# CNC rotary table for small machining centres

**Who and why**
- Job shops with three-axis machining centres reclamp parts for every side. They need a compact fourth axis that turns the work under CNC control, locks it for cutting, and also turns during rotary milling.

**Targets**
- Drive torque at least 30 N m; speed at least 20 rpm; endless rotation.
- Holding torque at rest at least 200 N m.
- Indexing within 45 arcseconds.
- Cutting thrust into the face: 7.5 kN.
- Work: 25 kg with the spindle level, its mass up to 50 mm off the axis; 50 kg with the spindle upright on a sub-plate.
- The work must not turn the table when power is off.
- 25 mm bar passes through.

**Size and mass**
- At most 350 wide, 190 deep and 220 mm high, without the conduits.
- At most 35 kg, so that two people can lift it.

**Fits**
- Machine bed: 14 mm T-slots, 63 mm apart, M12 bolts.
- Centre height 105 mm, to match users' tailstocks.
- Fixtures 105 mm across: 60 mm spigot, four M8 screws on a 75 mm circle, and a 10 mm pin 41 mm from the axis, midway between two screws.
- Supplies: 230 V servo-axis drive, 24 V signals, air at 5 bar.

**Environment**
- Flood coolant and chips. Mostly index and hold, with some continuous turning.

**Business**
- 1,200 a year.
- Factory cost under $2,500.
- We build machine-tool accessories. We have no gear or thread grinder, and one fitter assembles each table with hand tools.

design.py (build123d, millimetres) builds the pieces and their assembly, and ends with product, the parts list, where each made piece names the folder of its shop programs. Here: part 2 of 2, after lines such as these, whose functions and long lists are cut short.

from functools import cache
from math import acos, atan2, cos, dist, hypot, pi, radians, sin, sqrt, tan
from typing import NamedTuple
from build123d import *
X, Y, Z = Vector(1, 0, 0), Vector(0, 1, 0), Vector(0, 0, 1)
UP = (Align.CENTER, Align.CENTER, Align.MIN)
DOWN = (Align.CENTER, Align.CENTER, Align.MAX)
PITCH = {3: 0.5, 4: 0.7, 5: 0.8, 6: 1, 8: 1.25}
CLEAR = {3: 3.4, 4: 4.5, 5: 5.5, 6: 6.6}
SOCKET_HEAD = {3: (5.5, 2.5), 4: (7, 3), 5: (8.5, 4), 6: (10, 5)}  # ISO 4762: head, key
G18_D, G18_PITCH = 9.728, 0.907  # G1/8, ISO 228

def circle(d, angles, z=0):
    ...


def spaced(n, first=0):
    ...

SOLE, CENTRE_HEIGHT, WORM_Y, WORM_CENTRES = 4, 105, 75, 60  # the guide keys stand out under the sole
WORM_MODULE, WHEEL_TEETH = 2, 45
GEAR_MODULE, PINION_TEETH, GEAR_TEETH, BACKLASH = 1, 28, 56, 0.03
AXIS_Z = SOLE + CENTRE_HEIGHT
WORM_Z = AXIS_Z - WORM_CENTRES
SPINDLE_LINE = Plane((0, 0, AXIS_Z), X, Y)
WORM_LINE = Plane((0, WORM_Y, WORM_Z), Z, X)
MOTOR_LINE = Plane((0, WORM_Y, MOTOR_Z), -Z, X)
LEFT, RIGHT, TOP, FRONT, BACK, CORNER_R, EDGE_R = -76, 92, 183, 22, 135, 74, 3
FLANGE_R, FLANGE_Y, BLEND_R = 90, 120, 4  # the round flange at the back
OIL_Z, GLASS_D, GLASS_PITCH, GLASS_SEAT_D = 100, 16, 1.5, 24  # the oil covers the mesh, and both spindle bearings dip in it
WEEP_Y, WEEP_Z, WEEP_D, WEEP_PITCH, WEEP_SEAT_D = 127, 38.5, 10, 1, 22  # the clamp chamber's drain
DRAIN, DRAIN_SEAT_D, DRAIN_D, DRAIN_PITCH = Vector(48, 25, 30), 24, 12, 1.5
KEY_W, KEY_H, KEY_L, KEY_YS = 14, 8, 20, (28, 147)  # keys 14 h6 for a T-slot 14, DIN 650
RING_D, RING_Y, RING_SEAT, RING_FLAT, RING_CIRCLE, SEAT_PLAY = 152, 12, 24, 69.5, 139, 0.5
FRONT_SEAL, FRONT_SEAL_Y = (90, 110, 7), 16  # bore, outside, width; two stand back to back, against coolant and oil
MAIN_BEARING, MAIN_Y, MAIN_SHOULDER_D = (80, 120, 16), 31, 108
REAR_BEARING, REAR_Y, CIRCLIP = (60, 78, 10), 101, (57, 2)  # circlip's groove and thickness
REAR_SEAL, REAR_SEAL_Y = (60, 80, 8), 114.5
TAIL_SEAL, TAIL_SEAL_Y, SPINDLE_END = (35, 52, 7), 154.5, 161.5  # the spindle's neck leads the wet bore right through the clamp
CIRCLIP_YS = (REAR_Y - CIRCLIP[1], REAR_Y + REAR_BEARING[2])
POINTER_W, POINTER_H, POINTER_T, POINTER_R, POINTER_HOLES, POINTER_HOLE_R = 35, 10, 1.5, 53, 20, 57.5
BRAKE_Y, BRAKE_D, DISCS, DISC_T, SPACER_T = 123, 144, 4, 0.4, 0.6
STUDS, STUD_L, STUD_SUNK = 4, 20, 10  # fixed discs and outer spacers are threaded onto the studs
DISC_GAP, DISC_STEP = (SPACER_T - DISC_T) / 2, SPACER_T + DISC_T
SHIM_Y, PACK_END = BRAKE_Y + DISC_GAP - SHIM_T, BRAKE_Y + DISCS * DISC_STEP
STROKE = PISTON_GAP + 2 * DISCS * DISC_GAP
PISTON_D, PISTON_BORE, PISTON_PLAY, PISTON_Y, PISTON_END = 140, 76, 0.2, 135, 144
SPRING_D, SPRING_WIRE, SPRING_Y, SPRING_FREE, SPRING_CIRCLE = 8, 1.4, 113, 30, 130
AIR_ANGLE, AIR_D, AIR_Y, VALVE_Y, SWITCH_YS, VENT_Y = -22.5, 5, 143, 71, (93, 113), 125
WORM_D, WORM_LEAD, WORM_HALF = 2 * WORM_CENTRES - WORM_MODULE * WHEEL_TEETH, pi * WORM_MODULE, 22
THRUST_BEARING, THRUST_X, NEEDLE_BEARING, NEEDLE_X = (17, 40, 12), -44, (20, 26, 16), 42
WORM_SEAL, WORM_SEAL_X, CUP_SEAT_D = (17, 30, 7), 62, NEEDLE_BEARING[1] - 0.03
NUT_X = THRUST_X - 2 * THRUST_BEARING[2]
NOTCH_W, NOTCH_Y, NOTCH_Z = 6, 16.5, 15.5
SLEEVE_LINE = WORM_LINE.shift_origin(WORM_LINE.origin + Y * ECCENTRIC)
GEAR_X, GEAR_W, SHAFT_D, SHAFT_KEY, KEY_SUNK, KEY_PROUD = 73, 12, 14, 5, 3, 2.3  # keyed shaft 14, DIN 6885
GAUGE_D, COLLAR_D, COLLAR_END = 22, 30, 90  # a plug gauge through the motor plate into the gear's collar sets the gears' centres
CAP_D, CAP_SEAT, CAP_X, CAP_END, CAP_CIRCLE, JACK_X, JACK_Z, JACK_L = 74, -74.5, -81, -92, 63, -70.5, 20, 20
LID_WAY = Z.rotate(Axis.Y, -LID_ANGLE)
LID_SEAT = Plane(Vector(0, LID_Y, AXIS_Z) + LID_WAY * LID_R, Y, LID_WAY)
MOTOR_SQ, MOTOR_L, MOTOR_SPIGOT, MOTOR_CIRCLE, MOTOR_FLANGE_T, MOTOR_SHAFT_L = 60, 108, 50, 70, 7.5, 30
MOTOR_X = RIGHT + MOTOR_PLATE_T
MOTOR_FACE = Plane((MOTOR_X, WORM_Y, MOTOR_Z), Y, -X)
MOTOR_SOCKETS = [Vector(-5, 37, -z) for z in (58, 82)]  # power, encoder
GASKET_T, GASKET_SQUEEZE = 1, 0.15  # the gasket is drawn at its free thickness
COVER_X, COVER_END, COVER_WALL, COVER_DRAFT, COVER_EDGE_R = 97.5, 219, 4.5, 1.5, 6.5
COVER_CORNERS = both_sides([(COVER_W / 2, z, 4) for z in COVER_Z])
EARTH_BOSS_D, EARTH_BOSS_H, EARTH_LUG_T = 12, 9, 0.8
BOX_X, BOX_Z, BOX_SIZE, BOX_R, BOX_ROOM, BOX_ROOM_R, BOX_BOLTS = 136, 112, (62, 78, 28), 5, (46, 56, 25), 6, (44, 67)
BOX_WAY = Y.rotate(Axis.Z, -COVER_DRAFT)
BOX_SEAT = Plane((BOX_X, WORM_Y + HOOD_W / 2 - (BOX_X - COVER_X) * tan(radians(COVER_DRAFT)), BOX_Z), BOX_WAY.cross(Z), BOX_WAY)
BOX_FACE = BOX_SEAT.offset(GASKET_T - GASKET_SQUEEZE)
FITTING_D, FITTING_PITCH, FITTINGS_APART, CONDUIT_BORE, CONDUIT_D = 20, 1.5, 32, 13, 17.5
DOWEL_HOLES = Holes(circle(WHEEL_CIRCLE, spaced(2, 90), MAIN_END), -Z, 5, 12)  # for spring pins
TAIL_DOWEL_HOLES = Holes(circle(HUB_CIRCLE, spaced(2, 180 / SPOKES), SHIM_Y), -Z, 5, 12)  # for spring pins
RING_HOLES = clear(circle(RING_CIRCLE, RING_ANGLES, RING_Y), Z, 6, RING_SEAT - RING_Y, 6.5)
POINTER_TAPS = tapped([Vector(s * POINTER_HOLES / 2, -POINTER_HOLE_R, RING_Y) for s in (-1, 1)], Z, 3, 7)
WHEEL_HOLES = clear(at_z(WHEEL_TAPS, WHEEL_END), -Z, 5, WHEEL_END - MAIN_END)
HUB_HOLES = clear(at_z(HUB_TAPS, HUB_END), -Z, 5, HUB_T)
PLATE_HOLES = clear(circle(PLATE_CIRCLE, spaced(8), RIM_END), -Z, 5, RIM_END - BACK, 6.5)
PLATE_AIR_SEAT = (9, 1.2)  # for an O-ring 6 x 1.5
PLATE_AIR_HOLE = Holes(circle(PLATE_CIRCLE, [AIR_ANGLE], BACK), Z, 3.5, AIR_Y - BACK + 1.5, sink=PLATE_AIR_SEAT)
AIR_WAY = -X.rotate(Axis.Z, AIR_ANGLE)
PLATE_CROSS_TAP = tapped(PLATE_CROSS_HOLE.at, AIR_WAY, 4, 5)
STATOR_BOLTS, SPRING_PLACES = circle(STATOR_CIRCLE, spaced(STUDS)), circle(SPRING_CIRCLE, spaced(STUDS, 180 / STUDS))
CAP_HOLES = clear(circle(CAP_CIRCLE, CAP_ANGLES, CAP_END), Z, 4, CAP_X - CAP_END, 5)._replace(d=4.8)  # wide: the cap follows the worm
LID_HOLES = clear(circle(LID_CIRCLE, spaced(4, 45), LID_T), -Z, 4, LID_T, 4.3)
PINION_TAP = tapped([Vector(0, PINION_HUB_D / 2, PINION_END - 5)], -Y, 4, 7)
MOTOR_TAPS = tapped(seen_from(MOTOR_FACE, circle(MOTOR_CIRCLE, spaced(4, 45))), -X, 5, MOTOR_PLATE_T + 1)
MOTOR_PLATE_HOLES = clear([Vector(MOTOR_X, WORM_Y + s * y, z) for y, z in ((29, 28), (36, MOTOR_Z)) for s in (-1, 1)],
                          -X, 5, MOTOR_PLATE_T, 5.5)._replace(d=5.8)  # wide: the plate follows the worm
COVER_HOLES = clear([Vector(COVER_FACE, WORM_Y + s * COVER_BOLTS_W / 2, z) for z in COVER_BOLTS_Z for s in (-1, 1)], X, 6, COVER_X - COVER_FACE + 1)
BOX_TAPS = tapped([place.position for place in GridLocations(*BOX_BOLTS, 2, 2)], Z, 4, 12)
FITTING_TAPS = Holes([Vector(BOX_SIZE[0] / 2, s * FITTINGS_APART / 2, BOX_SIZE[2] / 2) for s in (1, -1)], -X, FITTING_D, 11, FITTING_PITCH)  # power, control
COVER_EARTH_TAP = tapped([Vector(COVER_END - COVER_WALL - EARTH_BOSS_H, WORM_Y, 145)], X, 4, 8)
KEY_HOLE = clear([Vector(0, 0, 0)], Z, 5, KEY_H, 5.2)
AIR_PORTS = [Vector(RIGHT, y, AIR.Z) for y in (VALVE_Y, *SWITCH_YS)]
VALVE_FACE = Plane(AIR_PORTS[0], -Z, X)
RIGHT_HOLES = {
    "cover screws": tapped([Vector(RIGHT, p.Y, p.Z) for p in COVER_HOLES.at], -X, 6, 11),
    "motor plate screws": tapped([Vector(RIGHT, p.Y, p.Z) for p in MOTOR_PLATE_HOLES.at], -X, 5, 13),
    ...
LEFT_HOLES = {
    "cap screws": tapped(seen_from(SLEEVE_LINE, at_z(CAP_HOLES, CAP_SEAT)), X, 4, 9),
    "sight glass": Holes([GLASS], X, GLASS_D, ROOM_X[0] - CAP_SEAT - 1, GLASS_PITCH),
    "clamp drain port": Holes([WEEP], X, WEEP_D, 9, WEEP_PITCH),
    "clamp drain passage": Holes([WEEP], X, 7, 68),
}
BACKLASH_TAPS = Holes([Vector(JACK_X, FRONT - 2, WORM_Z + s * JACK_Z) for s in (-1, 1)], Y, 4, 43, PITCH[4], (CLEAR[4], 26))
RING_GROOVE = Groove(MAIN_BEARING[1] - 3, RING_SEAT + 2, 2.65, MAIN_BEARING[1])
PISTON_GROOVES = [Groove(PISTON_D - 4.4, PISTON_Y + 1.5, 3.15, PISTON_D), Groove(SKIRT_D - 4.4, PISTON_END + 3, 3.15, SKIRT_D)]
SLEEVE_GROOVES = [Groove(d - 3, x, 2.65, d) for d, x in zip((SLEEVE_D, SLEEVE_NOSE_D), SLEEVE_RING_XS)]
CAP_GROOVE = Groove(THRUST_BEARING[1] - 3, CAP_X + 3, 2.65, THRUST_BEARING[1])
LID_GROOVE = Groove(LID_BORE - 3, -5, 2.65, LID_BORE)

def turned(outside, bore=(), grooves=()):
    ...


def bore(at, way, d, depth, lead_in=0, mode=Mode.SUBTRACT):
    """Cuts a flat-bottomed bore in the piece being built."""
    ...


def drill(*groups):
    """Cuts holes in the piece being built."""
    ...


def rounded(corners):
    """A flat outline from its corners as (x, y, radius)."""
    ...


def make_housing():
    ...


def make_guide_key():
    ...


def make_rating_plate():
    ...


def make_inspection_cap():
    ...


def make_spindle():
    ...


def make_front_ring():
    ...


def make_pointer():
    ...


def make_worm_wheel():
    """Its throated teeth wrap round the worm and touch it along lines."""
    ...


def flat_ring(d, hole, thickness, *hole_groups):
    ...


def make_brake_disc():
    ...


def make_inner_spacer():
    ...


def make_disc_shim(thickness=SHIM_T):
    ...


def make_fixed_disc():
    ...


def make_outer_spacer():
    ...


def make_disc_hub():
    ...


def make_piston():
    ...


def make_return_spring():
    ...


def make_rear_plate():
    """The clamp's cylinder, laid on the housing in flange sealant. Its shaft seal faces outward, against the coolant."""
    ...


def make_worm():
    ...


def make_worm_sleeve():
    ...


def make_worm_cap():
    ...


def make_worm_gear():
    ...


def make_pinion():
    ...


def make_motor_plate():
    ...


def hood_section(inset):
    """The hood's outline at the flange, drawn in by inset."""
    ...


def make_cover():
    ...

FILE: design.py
def make_gasket():
    with BuildPart() as gasket:
        with BuildSketch():
            add(rounded(COVER_CORNERS))
            add(hood_section(COVER_WALL), mode=Mode.SUBTRACT)
            with Locations(*[(p.Y, p.Z) for p in COVER_HOLES.at]):
                Circle(CLEAR[6] / 2, mode=Mode.SUBTRACT)
        extrude(amount=GASKET_T)
    return gasket.part


def make_conduit_box():
    with BuildPart() as box:
        with BuildSketch():
            RectangleRounded(*BOX_SIZE[:2], BOX_R)
        extrude(amount=BOX_SIZE[2])
        with BuildSketch():
            RectangleRounded(*BOX_ROOM[:2], BOX_ROOM_R)
        extrude(amount=BOX_ROOM[2], mode=Mode.SUBTRACT)
        drill(BOX_TAPS, FITTING_TAPS)
    return box.part


def make_box_gasket():
    with BuildPart() as gasket:
        with BuildSketch():
            RectangleRounded(*BOX_SIZE[:2], BOX_R)
            RectangleRounded(*BOX_ROOM[:2], BOX_ROOM_R, mode=Mode.SUBTRACT)
            with Locations(*BOX_TAPS.at):
                Circle(CLEAR[4] / 2, mode=Mode.SUBTRACT)
        extrude(amount=GASKET_T)
    return gasket.part


# ---- Bought parts

def hexagon(across_flats, z0, z1, mode=Mode.ADD):
    with BuildSketch(Plane.XY.offset(z0)) as outline:
        RegularPolygon(across_flats / 2, 6, major_radius=False)
    extrude(outline.sketch, z1 - z0, mode=mode)


@cache
def make_screw(m, length):
    head, key = SOCKET_HEAD[m]
    with BuildPart() as screw:
        add(turned([(m, -length, 0.1 * m), (m, 0), (head, 0), (head, m, 0.1 * m)]))
        hexagon(key, 0.45 * m, m, Mode.SUBTRACT)
    return screw.part


def make_set_screw(length):
    with BuildPart() as screw:
        add(turned([(4, -length, 0.45), (4, 0)]))
        hexagon(2, -1.5, 0, Mode.SUBTRACT)
    return screw.part


def make_stud():
    return turned([(5, -STUD_L, 0.6), (5, 0, 0.6)])


def make_nut():
    with BuildPart() as nut:
        hexagon(8, 0, 4.7)
        add(turned([(9.4, 0, 0.7), (9.4, 4.7, 0.7)], [(5, 0), (5, 4.7)]), mode=Mode.INTERSECT)
    return nut.part


def make_spring_pin():
    with BuildPart() as pin:
        add(turned([(5, -28, 0.6), (5, 0, 0.6)], [(3, -28), (3, 0)]))
        Box(0.6, 5, 28, align=(Align.CENTER, Align.MAX, Align.MAX), mode=Mode.SUBTRACT)
    return pin.part


def make_parallel_key():
    with BuildPart() as key:
        with BuildSketch():
            SlotOverall(GEAR_W, SHAFT_KEY)
        extrude(amount=SHAFT_KEY)
    return key.part


def make_o_ring(hole, cord):
    return Torus((hole + cord) / 2, cord / 2)


def make_lip_seal(d, od, w):
    """DIN 3760 type A; the air side lies on z = 0."""
    ring = [(0.93, 0), (1, 0.1), (1, 0.9), (0.93, 1), (0.76, 1), (0.72, 0.95), (0.72, 0.28)]
    lip = [(0.3, 0.28), (0.25, 0.42), (0.36, 0.56), (0.36, 0.88), (0.23, 0.95), (0, 0.72), (0.205, 0.28), (0.22, 0)]
    with BuildPart() as seal:
        with BuildSketch(Plane.XZ):
            Polygon(*[(d / 2 + a * (od - d) / 2, b * w) for a, b in ring], *[(d / 2 + a * w, b * w) for a, b in lip], align=None)
        revolve(axis=Axis.Z)
    return seal.part


def make_roller_rings(d, od, w, pitch=99, roller=4.3):
    """A crossed roller bearing: outer ring, and inner ring with the rollers as one ridge."""
    def track(dia):
        return [(dia, 0), (dia, w / 2 - roller), (dia + 2 * roller, w / 2), (dia, w / 2 + roller), (dia, w)]
    return turned([(od, 0, 0.6), (od, w, 0.6)], track(pitch + 0.25)), turned(track(pitch - 0.25), [(d, 0, 0.6), (d, w, 0.6)])


def make_ball_rings(d, od, w, ball, balls):
    """A ball bearing: outer ring, and inner ring with the balls."""
    # angular contact bearings too have two even shoulders here; the worm's pair stands back to back
    pitch = (d + od) / 2
    with BuildPart() as outer:
        add(turned([(od, 0, 0.3), (od, w, 0.3)], [(pitch + 0.6 * ball, 0), (pitch + 0.6 * ball, w)]))
        with Locations((0, 0, w / 2)):
            Torus(pitch / 2, 0.51 * ball, mode=Mode.SUBTRACT)
    with BuildPart() as inner:
        add(turned([(pitch - 0.6 * ball, 0), (pitch - 0.6 * ball, w)], [(d, 0, 0.3), (d, w, 0.3)]))
        with Locations((0, 0, w / 2)):
            with PolarLocations(pitch / 2, balls):
                Sphere(ball / 2)
    return outer.part, inner.part


def make_needle_rings(d, od, w, needle=2, needles=26):
    """A drawn cup, and its caged needles."""
    middle = (d + needle) / 2
    with BuildPart() as cup:
        Cylinder(od / 2, w)
        fillet(cup.edges().filter_by(GeomType.CIRCLE), 0.8)
        Cylinder(od / 2 - 1, w - 2, mode=Mode.SUBTRACT)
        Cylinder(d / 2 + 0.2 * needle, w, mode=Mode.SUBTRACT)
    with BuildPart() as cage:
        Cylinder(middle + 0.25 * needle, w - 2.2)
        Cylinder(middle - 0.2 * needle, w, mode=Mode.SUBTRACT)
        with PolarLocations(middle, needles):
            Cylinder(needle / 2 - 0.01, w - 3.4)
    return Pos(0, 0, w / 2) * cup.part, Pos(0, 0, w / 2) * cage.part


def make_circlip():
    inner = CIRCLIP[0] / 2
    with BuildPart() as clip:
        with BuildSketch():
            with Locations((0, 1.2)):
                Circle(inner + 4.6)
            Rectangle(16, inner + 7, align=(Align.CENTER, Align.MAX))
            Circle(inner, mode=Mode.SUBTRACT)
            Rectangle(6, inner + 8, align=(Align.CENTER, Align.MAX), mode=Mode.SUBTRACT)
            with Locations((-5.5, -inner - 4), (5.5, -inner - 4)):
                Circle(1.25, mode=Mode.SUBTRACT)
        extrude(amount=CIRCLIP[1])
    return clip.part


def make_lock_nut():
    with BuildPart() as nut:
        add(turned([(28, 0, 2.5), (28, 10)], [(17, 0), (17, 10)]))
        with PolarLocations(14, 3, 60):
            Box(4, 4, 30, mode=Mode.SUBTRACT)
        for p in circle(28, spaced(3), 5.8):  # locking screws
            bore(p, Vector(-p.X, -p.Y), 2.5, 2)
    return nut.part


def make_drain_plug():
    with BuildPart() as plug:
        add(turned([(DRAIN_D, -12, 1), (DRAIN_D, -2.25), (9.6, -2.25), (9.6, 0), (17, 0), (17, 3, 0.5)]))
        hexagon(6, -4, 3, Mode.SUBTRACT)
    return plug.part


def make_sight_glass():
    with BuildPart() as glass:
        add(turned([(GLASS_D, -8, 0.8), (GLASS_D, 0), (20, 0), (20, 2)]))
        hexagon(19, 2, 6)
        bore((0, 0, -8), Z, 11, 10)
        bore((0, 0, 6), -Z, 12, 1)
    return glass.part


def make_conduit_fitting():
    with BuildPart() as fitting:
        add(turned([(FITTING_D, -8, 0.7), (FITTING_D, 0), (23, 0), (23, 24, 1.5)]))
        hexagon(24, 0, 6)
        hexagon(24, 8, 19)
        bore((0, 0, -8), Z, CONDUIT_BORE + 1, 32, 1)
        bore((0, 0, 24), -Z, CONDUIT_D, 22)
    return fitting.part


def make_vent_valve():
    """A one-way valve. The clamp's exhaust passes through cover and clamp chamber, and blows out here what has gathered there."""
    with BuildPart() as valve:
        add(turned([(WEEP_D, -7, 0.5), (WEEP_D, 0), (13, 0), (13, 12, 1.5)]))
        hexagon(14, 0, 8)
        bore((0, 0, -7), Z, 5, 14)
    return valve.part


def make_hole_plug():
    """It shuts the gauge hole, through which the gears are also greased."""
    return turned([(GAUGE_D + 0.4, -8, 1), (GAUGE_D + 0.4, -1), (6, -1), (6, 8, 1)])


def make_valve():
    """A banjo valve: its hollow screw is the outlet, the inlet and the silenced exhaust lie beside the coil."""
    with BuildPart() as valve:
        add(turned([(G18_D, -7, 0.5), (G18_D, 0), (16, 0), (16, 22)]))
        hexagon(14, 22, 27)
        with Locations((0, -5, 3)):
            Box(20, 32, 17, align=UP)
        with Locations((0, -31, 3)):
            Box(22, 20, 36, align=UP)  # coil
        with Locations((0, -15, 20)):
            Cylinder(5.5, 14, align=UP)  # push-in for 6 mm tube
        bore((0, -15, 34), -Z, 6, 12)
        bore((0, 0, -7), Z, AIR_D, 15)
    return valve.part


def make_pressure_switch():
    with BuildPart() as switch:
        add(turned([(G18_D, -7, 0.5), (G18_D, 0), (13, 0), (13, 6), (16, 6), (16, 32, 1)]))
        hexagon(14, 0, 6)
        bore((0, 0, -7), Z, 3, 7)
    return switch.part


def make_motor():
    with BuildPart() as motor:
        Box(MOTOR_SQ, MOTOR_SQ, MOTOR_L - 17, align=DOWN)
        chamfer(motor.edges().filter_by(Axis.Z), 3.6)
        for p in circle(MOTOR_CIRCLE, spaced(4, 45)):
            bore(p, -Z, CLEAR[5], MOTOR_FLANGE_T)
            bore(p - Z * MOTOR_FLANGE_T, -Z, 11, MOTOR_L)
        with Locations((0, 0, 17 - MOTOR_L)):
            Box(56, 56, 17, align=DOWN)  # encoder cover
        Cylinder((MOTOR_SPIGOT - 0.02) / 2, 3, align=UP)
        with Locations(*[(p.X - 9, MOTOR_SQ / 2, p.Z) for p in MOTOR_SOCKETS]):
            Box(18, 28, 14)
        bore((0, 0, 3), -Z, SHAFT_D + 0.2, 83)
    return motor.part


def make_motor_shaft():
    with BuildPart() as shaft:
        add(turned([(SHAFT_D, -75), (SHAFT_D, MOTOR_SHAFT_L, 0.5)]))
        with Locations((0, SHAFT_D / 2, 17.5)):
            Box(SHAFT_KEY, 2 * (SHAFT_KEY - KEY_SUNK), 18)
    return shaft.part


def seated(holes, lift=0):
    """The places of screws in these holes, their heads on the mouth or in the counterbore."""
    depth = holes.sink[1] if holes.sink else 0
    return [Plane(p + holes.way * (depth - lift), z_dir=-holes.way).location for p in holes.at]


def in_groove(groove):
    return Pos(0, 0, groove.z + groove.w / 2)


if __name__ == "__main__":
    S, W, E, M = SPINDLE_LINE.location, WORM_LINE.location, SLEEVE_LINE.location, MOTOR_FACE.location
    FLIP = Rot(180, 0, 0)

    def z(height):
        return Pos(0, 0, height)

    main_outer, main_inner = make_roller_rings(*MAIN_BEARING)
    rear_outer, rear_inner = make_ball_rings(*REAR_BEARING, 4.5, 24)
    thrust_outer, thrust_inner = make_ball_rings(*THRUST_BEARING, 6.7, 11)
    needle_cup, needles = make_needle_rings(*NEEDLE_BEARING)
    front_seal, circlip, spring_pin, key = make_lip_seal(*FRONT_SEAL), make_circlip(), make_spring_pin(), make_guide_key()
    stud, nut, fitting = make_stud(), make_nut(), make_conduit_fitting()
    brake_disc, fixed_disc, inner_spacer, outer_spacer = make_brake_disc(), make_fixed_disc(), make_inner_spacer(), make_outer_spacer()
    spring, jack_screw, short_set_screw = make_return_spring(), make_set_screw(JACK_L), make_set_screw(5)
    washer_m3, washer_m6, lock_washer = flat_ring(9, 3.2, 0.8), flat_ring(12, 6.4, 1.6), flat_ring(7.6, 4.1, 0.9)
    disc_ys = [BRAKE_Y + k * DISC_STEP for k in range(DISCS)]
    thrust_xs = (NUT_X, NUT_X + THRUST_BEARING[2])
    keys = [Pos(0, y, 0) for y in KEY_YS]
    cover_seats = COVER_HOLES._replace(at=[Vector(COVER_X, p.Y, p.Z) for p in COVER_HOLES.at], way=-X)
    jack_places = [Plane((p.X, SLEEVE_LINE.origin.Y - NOTCH_Y - JACK_L, p.Z), z_dir=-Y).location for p in BACKLASH_TAPS.at]
    earth_places = seated(RIGHT_HOLES["earth screws"]) + seated(COVER_EARTH_TAP)
    drain = Plane(DRAIN - Y * 1.5, z_dir=-Y).location

    assembly = Compound(children=[
        make_housing(),  # Housing-1
        *[place * key for place in keys],  # Guide key
        *[place * seated(KEY_HOLE)[0] * make_screw(5, 10) for place in keys],  # Key screw
        Plane((0, FLANGE_Y, AXIS_Z), X, -Y).location * make_rating_plate(),  # Rating plate-1
        drain * z(-1.5) * flat_ring(15.5, 12.2, 1.5),  # Sealing ring-1
        drain * make_drain_plug(),  # Drain plug-1
        LID_SEAT.location * make_inspection_cap(),  # Inspection cap-1
        LID_SEAT.location * in_groove(LID_GROOVE) * make_o_ring(LID_GROOVE.floor, 2),  # Inspection cap O-ring-1
        *[LID_SEAT.location * place * make_screw(4, 10) for place in seated(LID_HOLES)],  # Inspection cap screw
        S * make_spindle(),  # Spindle-1
        S * make_front_ring(),  # Front ring-1
        *[S * z(FRONT_SEAL_Y + FRONT_SEAL[2]) * way * front_seal for way in (FLIP, Rot())],  # Front seal
        S * in_groove(RING_GROOVE) * make_o_ring(RING_GROOVE.floor, 2),  # Front O-ring-1
        *[S * place * make_screw(6, 16) for place in seated(RING_HOLES)],  # Ring screw
        S * Pos(0, -POINTER_R, RING_Y) * FLIP * make_pointer(),  # Pointer-1
        *[S * place * washer_m3 for place in seated(POINTER_TAPS, POINTER_T)],  # Pointer washer
        *[S * place * make_screw(3, 8) for place in seated(POINTER_TAPS, POINTER_T + 0.8)],  # Pointer screw
        S * z(MAIN_Y) * main_outer,  # Main bearing outer ring-1
        S * z(MAIN_Y) * main_inner,  # Main bearing inner ring-1
        S * make_worm_wheel(),  # Worm wheel-1
        *[S * Pos(p + Z * 17) * Rot(0, 0, 90) * spring_pin for p in DOWEL_HOLES.at],  # Spring pin
        *[S * place * make_screw(5, 45) for place in seated(WHEEL_HOLES)],  # Wheel screw
        S * z(REAR_Y) * rear_outer,  # Rear bearing outer ring-1
        S * z(REAR_Y) * rear_inner,  # Rear bearing inner ring-1
        *[S * z(y) * circlip for y in CIRCLIP_YS],  # Circlip
        S * z(REAR_SEAL_Y + REAR_SEAL[2]) * FLIP * make_lip_seal(*REAR_SEAL),  # Rear seal-1
        S * z(TAIL_SEAL_Y) * make_lip_seal(*TAIL_SEAL),  # Tail seal-1
        S * z(SHIM_Y) * make_disc_shim(),  # Disc shim-1
        *[S * Pos(p + Z * 17) * spring_pin for p in TAIL_DOWEL_HOLES.at],  # Hub pin
        *[S * z(y + DISC_GAP) * brake_disc for y in disc_ys],  # Brake disc
        *[S * z(y + DISC_GAP + DISC_T) * inner_spacer for y in disc_ys[:-1]],  # Inner spacer
        *[S * Pos(p + Z * y) * outer_spacer for y in disc_ys for p in STATOR_BOLTS],  # Outer spacer
        *[S * z(y + SPACER_T) * fixed_disc for y in disc_ys],  # Fixed disc
        *[S * Pos(p + Z * (BRAKE_Y + STUD_L - STUD_SUNK)) * stud for p in STATOR_BOLTS],  # Disc stud
        *[S * Pos(p + Z * PACK_END) * nut for p in STATOR_BOLTS],  # Disc nut
        S * make_disc_hub(),  # Disc hub-1
        *[S * place * make_screw(5, 20) for place in seated(HUB_HOLES)],  # Hub screw
        *[S * Pos(p + Z * SPRING_Y) * spring for p in SPRING_PLACES],  # Return spring
        S * make_piston(),  # Piston-1
        S * in_groove(PISTON_GROOVES[0]) * make_o_ring(136, 2.5),  # Outer piston O-ring-1
        S * in_groove(PISTON_GROOVES[1]) * make_o_ring(86, 2.5),  # Inner piston O-ring-1
        S * make_rear_plate(),  # Rear plate-1
        S * Pos(PLATE_AIR_HOLE.at[0] + Z * PLATE_AIR_SEAT[1] / 2) * make_o_ring(6, 1.5),  # Air O-ring-1
        S * seated(PLATE_CROSS_TAP)[0] * make_set_screw(4),  # Air plug-1
        *[S * place * make_screw(5, 16) for place in seated(PLATE_HOLES)],  # Rear plate screw
        E * make_worm_sleeve(),  # Worm sleeve-1
        E * in_groove(SLEEVE_GROOVES[0]) * make_o_ring(SLEEVE_GROOVES[0].floor, 2),  # Sleeve O-ring-1
        E * in_groove(SLEEVE_GROOVES[1]) * make_o_ring(SLEEVE_GROOVES[1].floor, 2),  # Sleeve nose O-ring-1
        *[place * jack_screw for place in jack_places],  # Backlash screw
        W * make_worm(),  # Worm-1
        *[W * z(x) * thrust_outer for x in thrust_xs],  # Thrust bearing outer ring
        *[W * z(x) * thrust_inner for x in thrust_xs],  # Thrust bearing inner ring
        W * z(NUT_X) * FLIP * make_lock_nut(),  # Lock nut-1
        W * z(NEEDLE_X) * needle_cup,  # Needle bearing cup-1
        W * z(NEEDLE_X) * needles,  # Needle bearing needles-1
        W * z(WORM_SEAL_X + WORM_SEAL[2]) * FLIP * make_lip_seal(*WORM_SEAL),  # Worm seal-1
        E * make_worm_cap(),  # Worm cap-1
        W * in_groove(CAP_GROOVE) * make_o_ring(CAP_GROOVE.floor, 2),  # Worm cap O-ring-1
        *[E * place * make_screw(4, 20) for place in seated(CAP_HOLES)],  # Worm cap screw
        seated(LEFT_HOLES["sight glass"])[0] * make_sight_glass(),  # Sight glass-1
        seated(LEFT_HOLES["clamp drain port"])[0] * make_vent_valve(),  # Vent valve-1
        Pos(GEAR_X + GEAR_W / 2, WORM_Y, WORM_Z + SHAFT_D / 2 - KEY_SUNK) * make_parallel_key(),  # Gear key-1
        W * make_worm_gear(),  # Input gear-1
        W * z(GEAR_X + GEAR_W) * flat_ring(20, 5.3, 1.2),  # Gear washer-1
        W * z(GEAR_X + GEAR_W + 1.2) * make_screw(5, 10),  # Gear screw-1
        make_motor_plate(),  # Motor plate-1
        *[place * make_screw(5, 16) for place in seated(MOTOR_PLATE_HOLES)],  # Motor plate screw
        W * z(MOTOR_X) * make_hole_plug(),  # Hole plug-1
        M * make_motor(),  # Servo motor-1
        M * make_motor_shaft(),  # Motor shaft-1
        MOTOR_LINE.location * make_pinion(),  # Pinion-1
        MOTOR_LINE.location * seated(PINION_TAP)[0] * short_set_screw,  # Pinion set screw-1
        *[place * make_screw(5, 16) for place in seated(MOTOR_TAPS, MOTOR_FLANGE_T)],  # Motor screw
        VALVE_FACE.location * make_valve(),  # Solenoid valve-1
        Plane(AIR_PORTS[1], Z, X).location * make_pressure_switch(),  # Pressure switch-1
        Plane(AIR_PORTS[2], Z, X).location * make_pressure_switch(),  # Unclamp switch-1
        Plane.YZ.offset(RIGHT).location * make_gasket(),  # Gasket-1
        make_cover(),  # Cover-1
        BOX_SEAT.location * make_box_gasket(),  # Box gasket-1
        BOX_FACE.location * make_conduit_box(),  # Conduit box-1
        *[BOX_SEAT.location * place * make_screw(4, 16) for place in seated(BOX_TAPS, COVER_WALL)],  # Box screw
        *[BOX_FACE.location * place * fitting for place in seated(FITTING_TAPS)],  # Conduit fitting
        *[place * z(EARTH_LUG_T) * lock_washer for place in earth_places],  # Earth washer
        *[place * z(EARTH_LUG_T + 0.9) * make_screw(4, 8) for place in earth_places],  # Earth screw
        *[place * washer_m6 for place in seated(cover_seats)],  # Cover washer
        *[place * make_screw(6, 16) for place in seated(cover_seats, 1.6)],  # Cover screw
    ])

    def copies(name, n):
        return [f"{name}-{k}" for k in range(1, n + 1)]

    def put(names, way, travel, **more):
        return {"put": [names] if isinstance(names, str) else names, "from": way, "travel": travel, **more}

    def made(folder, material, finish, **more):
        return {"folder": folder, "material": material, "finish": finish, **more}

    def bought(name, material, finish, grams, **more):
        return {"bought": name, "material": material, "finish": finish, "grams": grams, **more}

    def standard(name, finish="blackened steel"):
        return {"bought": name, "finish": finish}

    def thread(male, d, pitch, z0, z1):
        return {"threads": [{"male": male, "d": d, "pitch": pitch, "from": [0, 0, z0], "to": [0, 0, z1]}]}

    def bearing(name, grams):
        return bought(name, "bearing steel 100Cr6", "ground steel", grams)

    def lip_seal(size, grams):
        return bought("rotary shaft seal {} x {} x {}, type A, nbr".format(*size), "rubber NBR", "black rubber", grams)

    def o_ring(size):
        return {"bought": f"ORING {size}", "material": "rubber NBR", "finish": "black rubber"}

    def on_conduit(k, beyond):
        """A point on the axis of fitting k, so far beyond the box."""
        return BOX_FACE.from_local_coords(FITTING_TAPS.at[k] + X * beyond)

    def outside(k):
        return {"by": "open", "at": on_conduit(k, 42), "out": -BOX_FACE.x_dir}

    def lead_in(k):
        return {"fitting": {"by": f"Conduit fitting-{k + 1}", "at": on_conduit(k, 12), "along": BOX_FACE.x_dir, "after": "@cover"},
                "fork": {"at": on_conduit(k, -12), "along": -BOX_FACE.x_dir}}

    def motor_plug(k, kind):
        return {"on": "Servo motor-1", "by": kind, "at": MOTOR_FACE.from_local_coords(MOTOR_SOCKETS[k]), "out": Y, "row": -X, "fitted_in_place": True}

    def switch(name, port):
        return {"on": name, "by": "screw", "at": port + X * 32, "out": X, "row": Z}

    def lug(k, out):
        return {"on": f"Earth screw-{k + 1}", "by": "ring M4", "at": earth_places[k].position, "out": out, "row": earth_places[k].z_axis.direction}

    CONDUIT = [{"via": ["out", 30, "fitting"], "cover": f"grey conduit {CONDUIT_BORE}"}, ["fitting", 24, "fork"]]  # liquid-tight, with a steel core and braid
    PHASES = [("U", "red", 4.2), ("V", "white", 4.2), ("W", "black", 4.2), ("PE", "green-yellow", 0)]
    ENCODER = [("+5V", "red", 0.2), ("0V", "black", 0.2), ("DATA+", "blue", 0.02), ("DATA-", "violet", 0.02), ("BAT+", "brown", 0.01), ("BAT-", "white", 0.01)]
    SIGNALS = [("CLAMP+", "coil.1", "brown", 0.13), ("CLAMP-", "coil.2", "blue", 0.13), ("+24V", "clamped.1", "white", 0.02), ("CLAMPED", "clamped.2", "black", 0.02),
               ("+24V", "unclamped.1", "white", 0.02), ("UNCLAMPED", "unclamped.2", "grey", 0.02)]
    YELLOW, BLACK, NITRIDING = "#f7dc4e paint", "blackened steel", "nitriding steel 31CrMoV9"
    MAIN, REAR = "crossed roller bearing 80 x 120 x 16, split outer ring, 42.1 kN", "thin section bearing 60 x 78 x 10, radial, 11.4 kN"
    THRUST, NEEDLE = "angular contact bearing 7203, 17 x 40 x 12, 40 deg", "drawn cup needle bearing HK2016, 20 x 26 x 16"
    PIN = bought("slotted spring pin ISO 8752 5 x 28, heavy duty, 17.54 kN", "spring steel", "oiled spring steel", 2.6)
    MOTOR = "servo motor, 60 square, side sockets, 230 V 600 W, 3000 rpm, 1.91 N m"

    product = {
        "name": "CNC rotary table",
        "yearly": 1200,
        "pieces": {
            "Housing": made("housing", "cast iron", YELLOW),
            "Cover": made("cover", "aluminium A356", YELLOW),
            "Spindle": made("spindle", NITRIDING, "ground steel", inside=BLACK),
            "Front ring": made("front_ring", "steel C45", BLACK),
            "Pointer": made("pointer", "stainless steel 304", "stainless steel"),
            "Rating plate": made("rating_plate", "aluminium 5052-H32", "aluminium"),
            "Inspection cap": made("inspection_cap", "steel C45", BLACK),
            "Guide key": made("guide_key", "steel C45", "ground steel"),
            "Worm wheel": made("worm_wheel", "nitriding steel 41CrAlMo7", "steel"),
            "Worm": made("worm", NITRIDING, "dark grey steel"),
            "Worm sleeve": made("worm_sleeve", "steel C45", BLACK),
            "Worm cap": made("worm_cap", "steel C45", BLACK),
            "Input gear": made("input_gear", NITRIDING, "steel"),
            "Pinion": made("pinion", NITRIDING, "steel"),
            "Motor plate": made("motor_plate", "aluminium 6061-T6", "aluminium"),
            "Brake disc": made("brake_disc", "spring steel", "steel", flexible=True),
            "Fixed disc": made("fixed_disc", "spring steel", "steel", flexible=True),
            "Inner spacer": made("inner_spacer", "spring steel", "steel"),
            "Outer spacer": made("outer_spacer", "spring steel", "steel"),
            "Disc shim": made("disc_shim", "spring steel", "ground steel"),
            "Disc hub": made("disc_hub", "steel C45", BLACK),
            "Piston": made("piston", "steel C45", "nickel"),
            "Rear plate": made("rear_plate", "steel C45", "nickel"),
            "Return spring": made("return_spring", "spring steel", "steel"),
            "Gasket": made("gasket", "rubber NBR", "black rubber"),
            "Conduit box": made("conduit_box", "aluminium 6061-T6", YELLOW),
            "Box gasket": made("box_gasket", "rubber NBR", "black rubber"),
            "Servo motor": bought(MOTOR, "aluminium and steel", "black paint", 1430),
            "Motor shaft": bought(MOTOR, "steel C45", "steel", 169),
            "Main bearing outer ring": bearing(MAIN, 402), "Main bearing inner ring": bearing(MAIN, 298),
            "Rear bearing outer ring": bearing(REAR, 49), "Rear bearing inner ring": bearing(REAR, 55),
            "Thrust bearing outer ring": bearing(THRUST, 30), "Thrust bearing inner ring": bearing(THRUST, 35),
            "Needle bearing cup": bearing(NEEDLE, 10), "Needle bearing needles": bearing(NEEDLE, 9),
            "Front seal": lip_seal(FRONT_SEAL, 50), "Rear seal": lip_seal(REAR_SEAL, 38), "Tail seal": lip_seal(TAIL_SEAL, 17), "Worm seal": lip_seal(WORM_SEAL, 7),
            "Front O-ring": o_ring("117x2"), "Sleeve O-ring": o_ring("51x2"), "Sleeve nose O-ring": o_ring("43x2"), "Worm cap O-ring": o_ring("37x2"),
            "Inspection cap O-ring": o_ring("23x2"), "Air O-ring": o_ring("6x1.5"),
            "Outer piston O-ring": o_ring("136x2.5"), "Inner piston O-ring": o_ring("86x2.5"),
            "Circlip": bought("shaft circlip DIN 471 60 x 2, groove 57 x 2.15", "spring steel", BLACK, 13, flexible=True),
            "Lock nut": bought("precision lock nut M17 x 1, 28 x 10, radial screws", "alloy steel 42CrMo4", BLACK, 29, **thread(False, 17, 1, 0, 10)),
            "Spring pin": PIN, "Hub pin": PIN,
            "Gear key": bought("parallel key DIN6885 A 5 x 5 x 12, steel C45", "steel C45", "bright steel", 2.1),
            "Drain plug": bought("screw plug DIN908 M12x1.5, steel, hexagon socket 6", "mild steel S235", BLACK, 13, **thread(True, DRAIN_D, DRAIN_PITCH, -2.25, -12)),
            "Sealing ring": bought("flat sealing ring DIN 7603 12 x 15.5 x 1.5, copper, for M12", "copper", "copper", 1),
            "Sight glass": bought("oil sight glass M16 x 1.5 with seal", "aluminium and glass", "aluminium", 9, **thread(True, GLASS_D, GLASS_PITCH, 0, -8)),
            "Solenoid valve": bought("banjo solenoid valve 3/2, G1/8, push-in 6, silenced exhaust, 24 V DC 3 W, closed at rest", "pa6 and brass", "black plastic", 130,
                                     **thread(True, G18_D, G18_PITCH, 0, -7)),
            "Pressure switch": bought("pressure switch G1/8, closes over 4.6 bar, 24 V 0.5 A", "brass", "nickel", 40, **thread(True, G18_D, G18_PITCH, 0, -7)),
            "Unclamp switch": bought("pressure switch G1/8, closes under 0.3 bar, 24 V 0.5 A", "brass", "nickel", 40, **thread(True, G18_D, G18_PITCH, 0, -7)),
            "Conduit fitting": bought("liquid-tight fitting M20 x 1.5 for steel-braided conduit 18 x 13, IP67", "brass", "nickel-plated", 55,
                                      **thread(True, FITTING_D, FITTING_PITCH, 0, -8)),
            "Vent valve": bought("one-way vent valve M10 x 1 with seal, opens at 0.05 bar", "brass", "nickel-plated", 16, **thread(True, WEEP_D, WEEP_PITCH, 0, -7)),
            "Hole plug": bought("rubber plug with pull tab, for a 22 mm hole", "rubber NBR", "black rubber", 4),
            "Disc stud": bought("stud bolt DIN 976 M5 x 20, class 10.9", "alloy steel 42CrMo4", BLACK, 2.5, **thread(True, 5, PITCH[5], 0, -STUD_L)),
            "Earth washer": bought("spring lock washer M4, DIN 127 B, 4.1 x 7.6 x 0.9", "zinc steel", "zinc steel", 0.2),
            "Earth screw": standard("ISO4762 M4x8", "zinc steel"),
            "Pointer washer": bought("large or penny washer ISO7093 M3, 9 x 0.8", "steel", BLACK, 0.3),
            "Gear washer": bought("large or penny washer M5, 20 x 1.2, zinc steel", "steel", "zinc steel", 2.7),
            "Cover washer": standard("ISO7089 M6"), "Cover screw": standard("ISO4762 M6x16"), "Ring screw": standard("ISO4762 M6x16"),
            "Key screw": standard("ISO4762 M5x10"), "Gear screw": standard("ISO4762 M5x10"), "Wheel screw": standard("ISO4762 M5x45"),
            "Disc nut": standard("ISO4032 M5"), "Hub screw": standard("ISO4762 M5x20"), "Rear plate screw": standard("ISO4762 M5x16"),
            "Motor plate screw": standard("ISO4762 M5x16"), "Motor screw": standard("ISO4762 M5x16"), "Pointer screw": standard("ISO4762 M3x8"),
            "Inspection cap screw": standard("ISO4762 M4x10"), "Worm cap screw": standard("ISO4762 M4x20"), "Box screw": standard("ISO4762 M4x16", "zinc steel"),
            "Backlash screw": standard("ISO4026 M4x20"), "Pinion set screw": standard("ISO4026 M4x5"), "Air plug": standard("ISO4026 M4x4"),
        },
        "bodies": {
            "frame": ["Housing-1"],
            "spindle": ["Spindle-1", "Main bearing inner ring-1", "Rear bearing inner ring-1", "Worm wheel-1", "Disc shim-1", "Disc hub-1", *copies("Spring pin", 2), *copies("Hub pin", 2),
                        *copies("Wheel screw", 6), *copies("Circlip", 2), *copies("Brake disc", DISCS), *copies("Inner spacer", DISCS - 1), *copies("Hub screw", 8)],
            "worm": ["Worm-1", *copies("Thrust bearing inner ring", 2), "Lock nut-1", "Needle bearing needles-1", "Gear key-1", "Input gear-1",
                     "Gear washer-1", "Gear screw-1"],
            "rotor": ["Motor shaft-1", "Pinion-1", "Pinion set screw-1"],
            "piston": ["Piston-1", "Outer piston O-ring-1", "Inner piston O-ring-1"],
        },
        "joins": [["Rating plate-1", "Housing-1", "glue"], *[[name, "Front ring-1", "press"] for name in copies("Front seal", 2)], ["Rear seal-1", "Housing-1", "press"],
                  ["Worm wheel-1", "Spindle-1", "press"], ["Hole plug-1", "Motor plate-1", "press"],
                  ["Tail seal-1", "Rear plate-1", "press"], ["Worm seal-1", "Worm sleeve-1", "press"], ["Needle bearing cup-1", "Worm sleeve-1", "press"],
                  *[[name, "Spindle-1", "press"] for name in [*copies("Spring pin", 2), *copies("Hub pin", 2), "Rear bearing inner ring-1"]],
                  *[[name, "Worm-1", "press"] for name in copies("Thrust bearing inner ring", 2)],
                  # thread glue locks the studs and the screws that turn to and fro, and seals the air plug
                  *[[name, "Housing-1", "glue"] for name in copies("Disc stud", STUDS)],
                  ["Gear screw-1", "Worm-1", "glue"], ["Pinion set screw-1", "Pinion-1", "glue"], ["Air plug-1", "Rear plate-1", "glue"]],
        "joints": [  # the sleeve's swing and the motor plate's shift are a fitter's settings, locked by screws, and no joints here
            {"name": "motor", "type": "hinge", "on": "frame", "moves": "rotor", "at": MOTOR_FACE.origin, "axis": X},
            {"name": "worm", "type": "hinge", "on": "frame", "moves": "worm", "at": WORM_LINE.origin, "axis": X},
            {"name": "table", "type": "hinge", "on": "frame", "moves": "spindle", "at": SPINDLE_LINE.origin, "axis": Y},
            # the air drives the piston on until the discs have flexed shut against the housing
            {"name": "clamp", "type": "slide", "on": "frame", "moves": "piston", "at": SPINDLE_LINE.origin + Y * PISTON_Y, "axis": -Y, "range": [0, STROKE], "holds_by": "load"},
        ],
        "stops": [{"joint": "clamp", "at": 0, "between": ["Piston-1", "Rear plate-1"]}],
        "bends": [[f"Fixed disc-{DISCS}", "Piston-1"], [f"Brake disc-{DISCS}", "Piston-1"]],
        "couples": [{"follows": "worm", "drive": "motor", "ratio": -PINION_TEETH / GEAR_TEETH, "between": ["Input gear-1", "Pinion-1"]},
                    {"follows": "table", "drive": "worm", "ratio": 1 / WHEEL_TEETH, "between": ["Worm wheel-1", "Worm-1"]}],
        "springs": [{"copy": name, "from": ["frame", SPINDLE_LINE.from_local_coords(p + Z * SPRING_Y)], "to": ["piston", SPINDLE_LINE.from_local_coords(p + Z * PISTON_Y)]}
                    for name, p in zip(copies("Return spring", STUDS), SPRING_PLACES)],
        "order": [
            put("Housing-1", Z, 10),
            {"group": "sleeve", "steps": [
                put("Worm sleeve-1", Z, 10), put(["Needle bearing cup-1", "Needle bearing needles-1"], X, 40), put("Sleeve O-ring-1", X, 150), put("Sleeve nose O-ring-1", X, 20)]},
            put("@sleeve", -X, 170),
            put(copies("Backlash screw", 2), -Y, 60),
            {"group": "spindle", "steps": [
                put("Front ring-1", Y, 10), put("Front seal-1", Y, 30), put("Front seal-2", Y, 30), put("Front O-ring-1", Y, 20), put("Spindle-1", -Y, 170),
                put(["Main bearing outer ring-1", "Main bearing inner ring-1"], Y, 140), put(copies("Spring pin", 2), Y, 130), put("Worm wheel-1", Y, 120),
                put(copies("Wheel screw", 6), Y, 120), put("Circlip-1", Y, 70),
                put(["Rear bearing outer ring-1", "Rear bearing inner ring-1"], Y, 70), put("Circlip-2", Y, 60)]},
            put("@spindle", -Y, 180),
            put(copies("Ring screw", 8), -Y, 40),
            {"group": "worm", "steps": [
                put("Worm-1", Z, 10), *[put([f"Thrust bearing outer ring-{k}", f"Thrust bearing inner ring-{k}"], -X, 50) for k in (2, 1)],
                put("Lock nut-1", -X, 20)]},
            put("@worm", -X, 180, lead=WORM_LEAD, at=WORM_LINE.origin),
            put("Worm seal-1", X, 40),
            {"group": "worm cap", "steps": [put("Worm cap-1", Z, 10), put("Worm cap O-ring-1", X, 20)]},
            put("@worm cap", -X, 30),
            put(copies("Worm cap screw", 6), -X, 30), put(["Sight glass-1", "Vent valve-1"], -X, 30),

            put("Rear seal-1", Y, 50), put(copies("Hub pin", 2), Y, 50), put(copies("Disc stud", STUDS), Y, 50), put("Disc shim-1", Y, 50),
            *[put(name, Y, 50) for k in range(1, DISCS + 1)
              for name in (copies("Outer spacer", STUDS * k)[-STUDS:], f"Brake disc-{k}", f"Fixed disc-{k}", f"Inner spacer-{k}")[:4 if k < DISCS else 3]],
            put(copies("Disc nut", STUDS), Y, 50),
            put("Disc hub-1", Y, 50),
            put(copies("Hub screw", 8), Y, 50),
            put(copies("Return spring", STUDS), Y, 50),
            {"group": "piston", "steps": [put("Piston-1", Z, 10), put("Outer piston O-ring-1", Y, 25), put("Inner piston O-ring-1", Y, 20)]},
            {"group": "cylinder", "steps": [
                put("Rear plate-1", Z, 10), put("Air plug-1", -(SPINDLE_LINE.from_local_coords(AIR_WAY) - SPINDLE_LINE.origin), 10),
                put("Air O-ring-1", -Y, 10), put("@piston", -Y, 25)]},
            put("@cylinder", Y, 40),
            put(copies("Rear plate screw", 8), Y, 40), put("Tail seal-1", Y, 30),
            {"group": "inspection cap", "steps": [put("Inspection cap-1", Z, 10), put("Inspection cap O-ring-1", -LID_WAY, 15)]},
            put("Sealing ring-1", -Y, 50), put("Drain plug-1", -Y, 60),
            put("@inspection cap", LID_WAY, 30), put(copies("Inspection cap screw", 4), LID_WAY, 20),
            put("Gear key-1", X, 30), put("Input gear-1", X, 30), put("Gear washer-1", X, 20), put("Gear screw-1", X, 30),
            put("Motor plate-1", X, 20), put(copies("Motor plate screw", 4), X, 30), put("Hole plug-1", X, 20),
            {"group": "motor", "steps": [put(["Servo motor-1", "Motor shaft-1"], Z, 10), put("Pinion-1", -X, 40), put("Pinion set screw-1", Y, 20)]},
            put("@motor", X, 40),
            *[{"put": [name], "path": [X * 20, (p - MOTOR_FACE.origin) / 2]} for name, p in zip(copies("Motor screw", 4), MOTOR_TAPS.at)],
            put(copies("Earth washer", 2), X, 20), put(copies("Earth screw", 2), X, 20), put("Solenoid valve-1", X, 20), put("Pressure switch-1", X, 20), put("Unclamp switch-1", X, 20),
            put("Gasket-1", X, 130),
            {"group": "cover", "steps": [put("Cover-1", Z, 10), put("Box gasket-1", BOX_WAY, 20), put("Conduit box-1", BOX_WAY, 20),
                                         {"put": copies("Box screw", 4), "path": [-BOX_WAY * 25, -X * 80]}, put(copies("Conduit fitting", 2), BOX_FACE.x_dir, 70),
                                         put("Earth washer-3", -X, 130), put("Earth screw-3", -X, 130)]},
            put("@cover", X, 130), put(copies("Cover washer", 4), X, 20), put(copies("Cover screw", 4), X, 30),
            put("Pointer-1", -Y, 20), put(copies("Pointer washer", 2), -Y, 20), put(copies("Pointer screw", 2), -Y, 20),
            put("Rating plate-1", -Y, 20),
            put(copies("Guide key", 2), -Z, 20), put(copies("Key screw", 2), -Z, 20),
        ],
        "show": [{"move": {"motor": 60 * 90}, "seconds": 2, "steady": True}, {"move": {"clamp": STROKE}, "seconds": 0.6}, {"move": {"clamp": 0}, "seconds": 0.4},
                 {"move": {"motor": 180 * 90}, "seconds": 3, "steady": True}, {"move": {"clamp": STROKE}, "seconds": 0.6}],
        "stands": False,
        "mounted": ["Housing-1"],
        "part_of": "machining centre",
        # Each lead lies in a service loop, so that the cover is drawn right off the motor before anything is unplugged.
        "harnesses": [  # the conduits end outside their fittings, but run on to the cabinet, whose drive has the motor's breaker and overload trip
            {"name": "Motor power", "after": "Gasket-1", "holds": lead_in(0),
             "ends": {"out": outside(0), "motor": motor_plug(0, "Micro-Fit 2x2"), "housing": lug(0, Y)},
             "runs": [*CONDUIT, {"via": ["fork", 220, (130, 116, 85), (118, 110, 45), (122, 65, 28), (150, 65, 25), (160, 105, 35), "motor"], "cover": "braid"},
                      ["fork", 290, (145, 118, 102), (195, 115, 110), (200, 105, 152), (150, 108, 158), (110, 105, 162), "housing"]],
             "wires": [*[[net, f"out.{k}", f"motor.{k}", f"0.75 mm2 {colour} 600 V", amps] for k, (net, colour, amps) in enumerate(PHASES, 1)],
                       ["PE", "out.5", "housing.1", "2.5 mm2 green-yellow"]]},
            {"name": "Control", "after": "Gasket-1", "holds": lead_in(1),
             "ends": {"out": outside(1), "encoder": motor_plug(1, "Micro-Fit 2x3"),
                      "inlet": {"on": "Solenoid valve-1", "by": "fitting", "at": VALVE_FACE.from_local_coords((0, -15, 34)), "out": X},
                      "coil": {"on": "Solenoid valve-1", "by": "screw", "at": VALVE_FACE.from_local_coords((-11, -31, 30)), "out": Z, "row": X},
                      "clamped": switch("Pressure switch-1", AIR_PORTS[1]), "unclamped": switch("Unclamp switch-1", AIR_PORTS[2])},
             "runs": [*CONDUIT, ["fork", 205, (118, 118, 100), (125, 114, 55), (160, 112, 40), "encoder"],
                      ["fork", 230, (135, 120, 127), (160, 101, 128), (185, 100, 130), (204, 80, 132), (180, 60, 137), "inlet"],
                      ["fork", 230, (145, 115, 137), (190, 90, 142), (190, 40, 148), (140, 42, 160), "coil"],
                      ["fork", 195, (146, 118, 134), (200, 112, 138), (200, 95, 140), "clamped"],
                      ["fork", 195, (146, 121, 130), (205, 120, 126), (200, 119, 146), "unclamped"]],
             "wires": [[net, f"out.{k}", to, f"0.25 mm2 {colour}", amps] for k, (net, to, colour, amps) in enumerate(SIGNALS, len(ENCODER) + 1)],
             "cables": [{"kind": "6x0.14 screened cable", "d": 5, "from": "encoder", "to": "out",
                         "cores": [[net, str(pin), str(pin), colour, amps] for pin, (net, colour, amps) in enumerate(ENCODER, 1)]},
                        {"kind": "PU hose 6x4", "d": 6, "from": "inlet", "to": "out"}]},
            {"name": "Cover earth", "after": "Gasket-1", "ends": {"housing": lug(1, Y), "cover": lug(2, -Y)},
             "runs": [["housing", 300, (140, 62, 165), (150, 33, 130), (160, 33, 80), (195, 34, 85), (203, 38, 135), "cover"]],
             "wires": [["PE", "housing.1", "cover.1", "2.5 mm2 green-yellow"]]},
        ],
        "fills": [{"in": "Housing-1", "of": "mineral oil", "litres": 0.23}],  # up to the sight glass's middle; the input gears are greased
        "carries": [{"on": ["Spindle-1"], "newtons": 300}],
        "spec": {
            "size": [311, 172, 199], "grams": 29000,
            "volts": 230, "watts": 600,  # the motor's; valve and pressure switches work on the control's 24 V
            "mates": [["Motor plate-1", "servo 60 input"], ["Worm-1", "keyed shaft 14"], ["Spindle-1", "PCD 75"],
                      ["Housing-1", "G1/8 port", AIR_PORTS[0], X], ["Guide key-1", "key for T-slot 14"]],
            "work": [{"drive": "motor", "by": "motor", "out": "table", "travel": 4, "newtons": 36000, "rated": 1910}],
            "loads": [{"on": "Spindle-1", "newtons": 8800, "way": Y, "at": SPINDLE_LINE.origin}, {"joint": "table", "newton_metres": 36},
                      {"in": "Rear plate-1", "bar": 5}],
            "flows": [{"of": "air", "bar": 5, "in": AIR_PORTS[0] - X * 10, "out": SPINDLE_LINE.from_local_coords(circle(PISTON_D - 8, [0], PISTON_END - 0.5)[0])}],
        },
    }
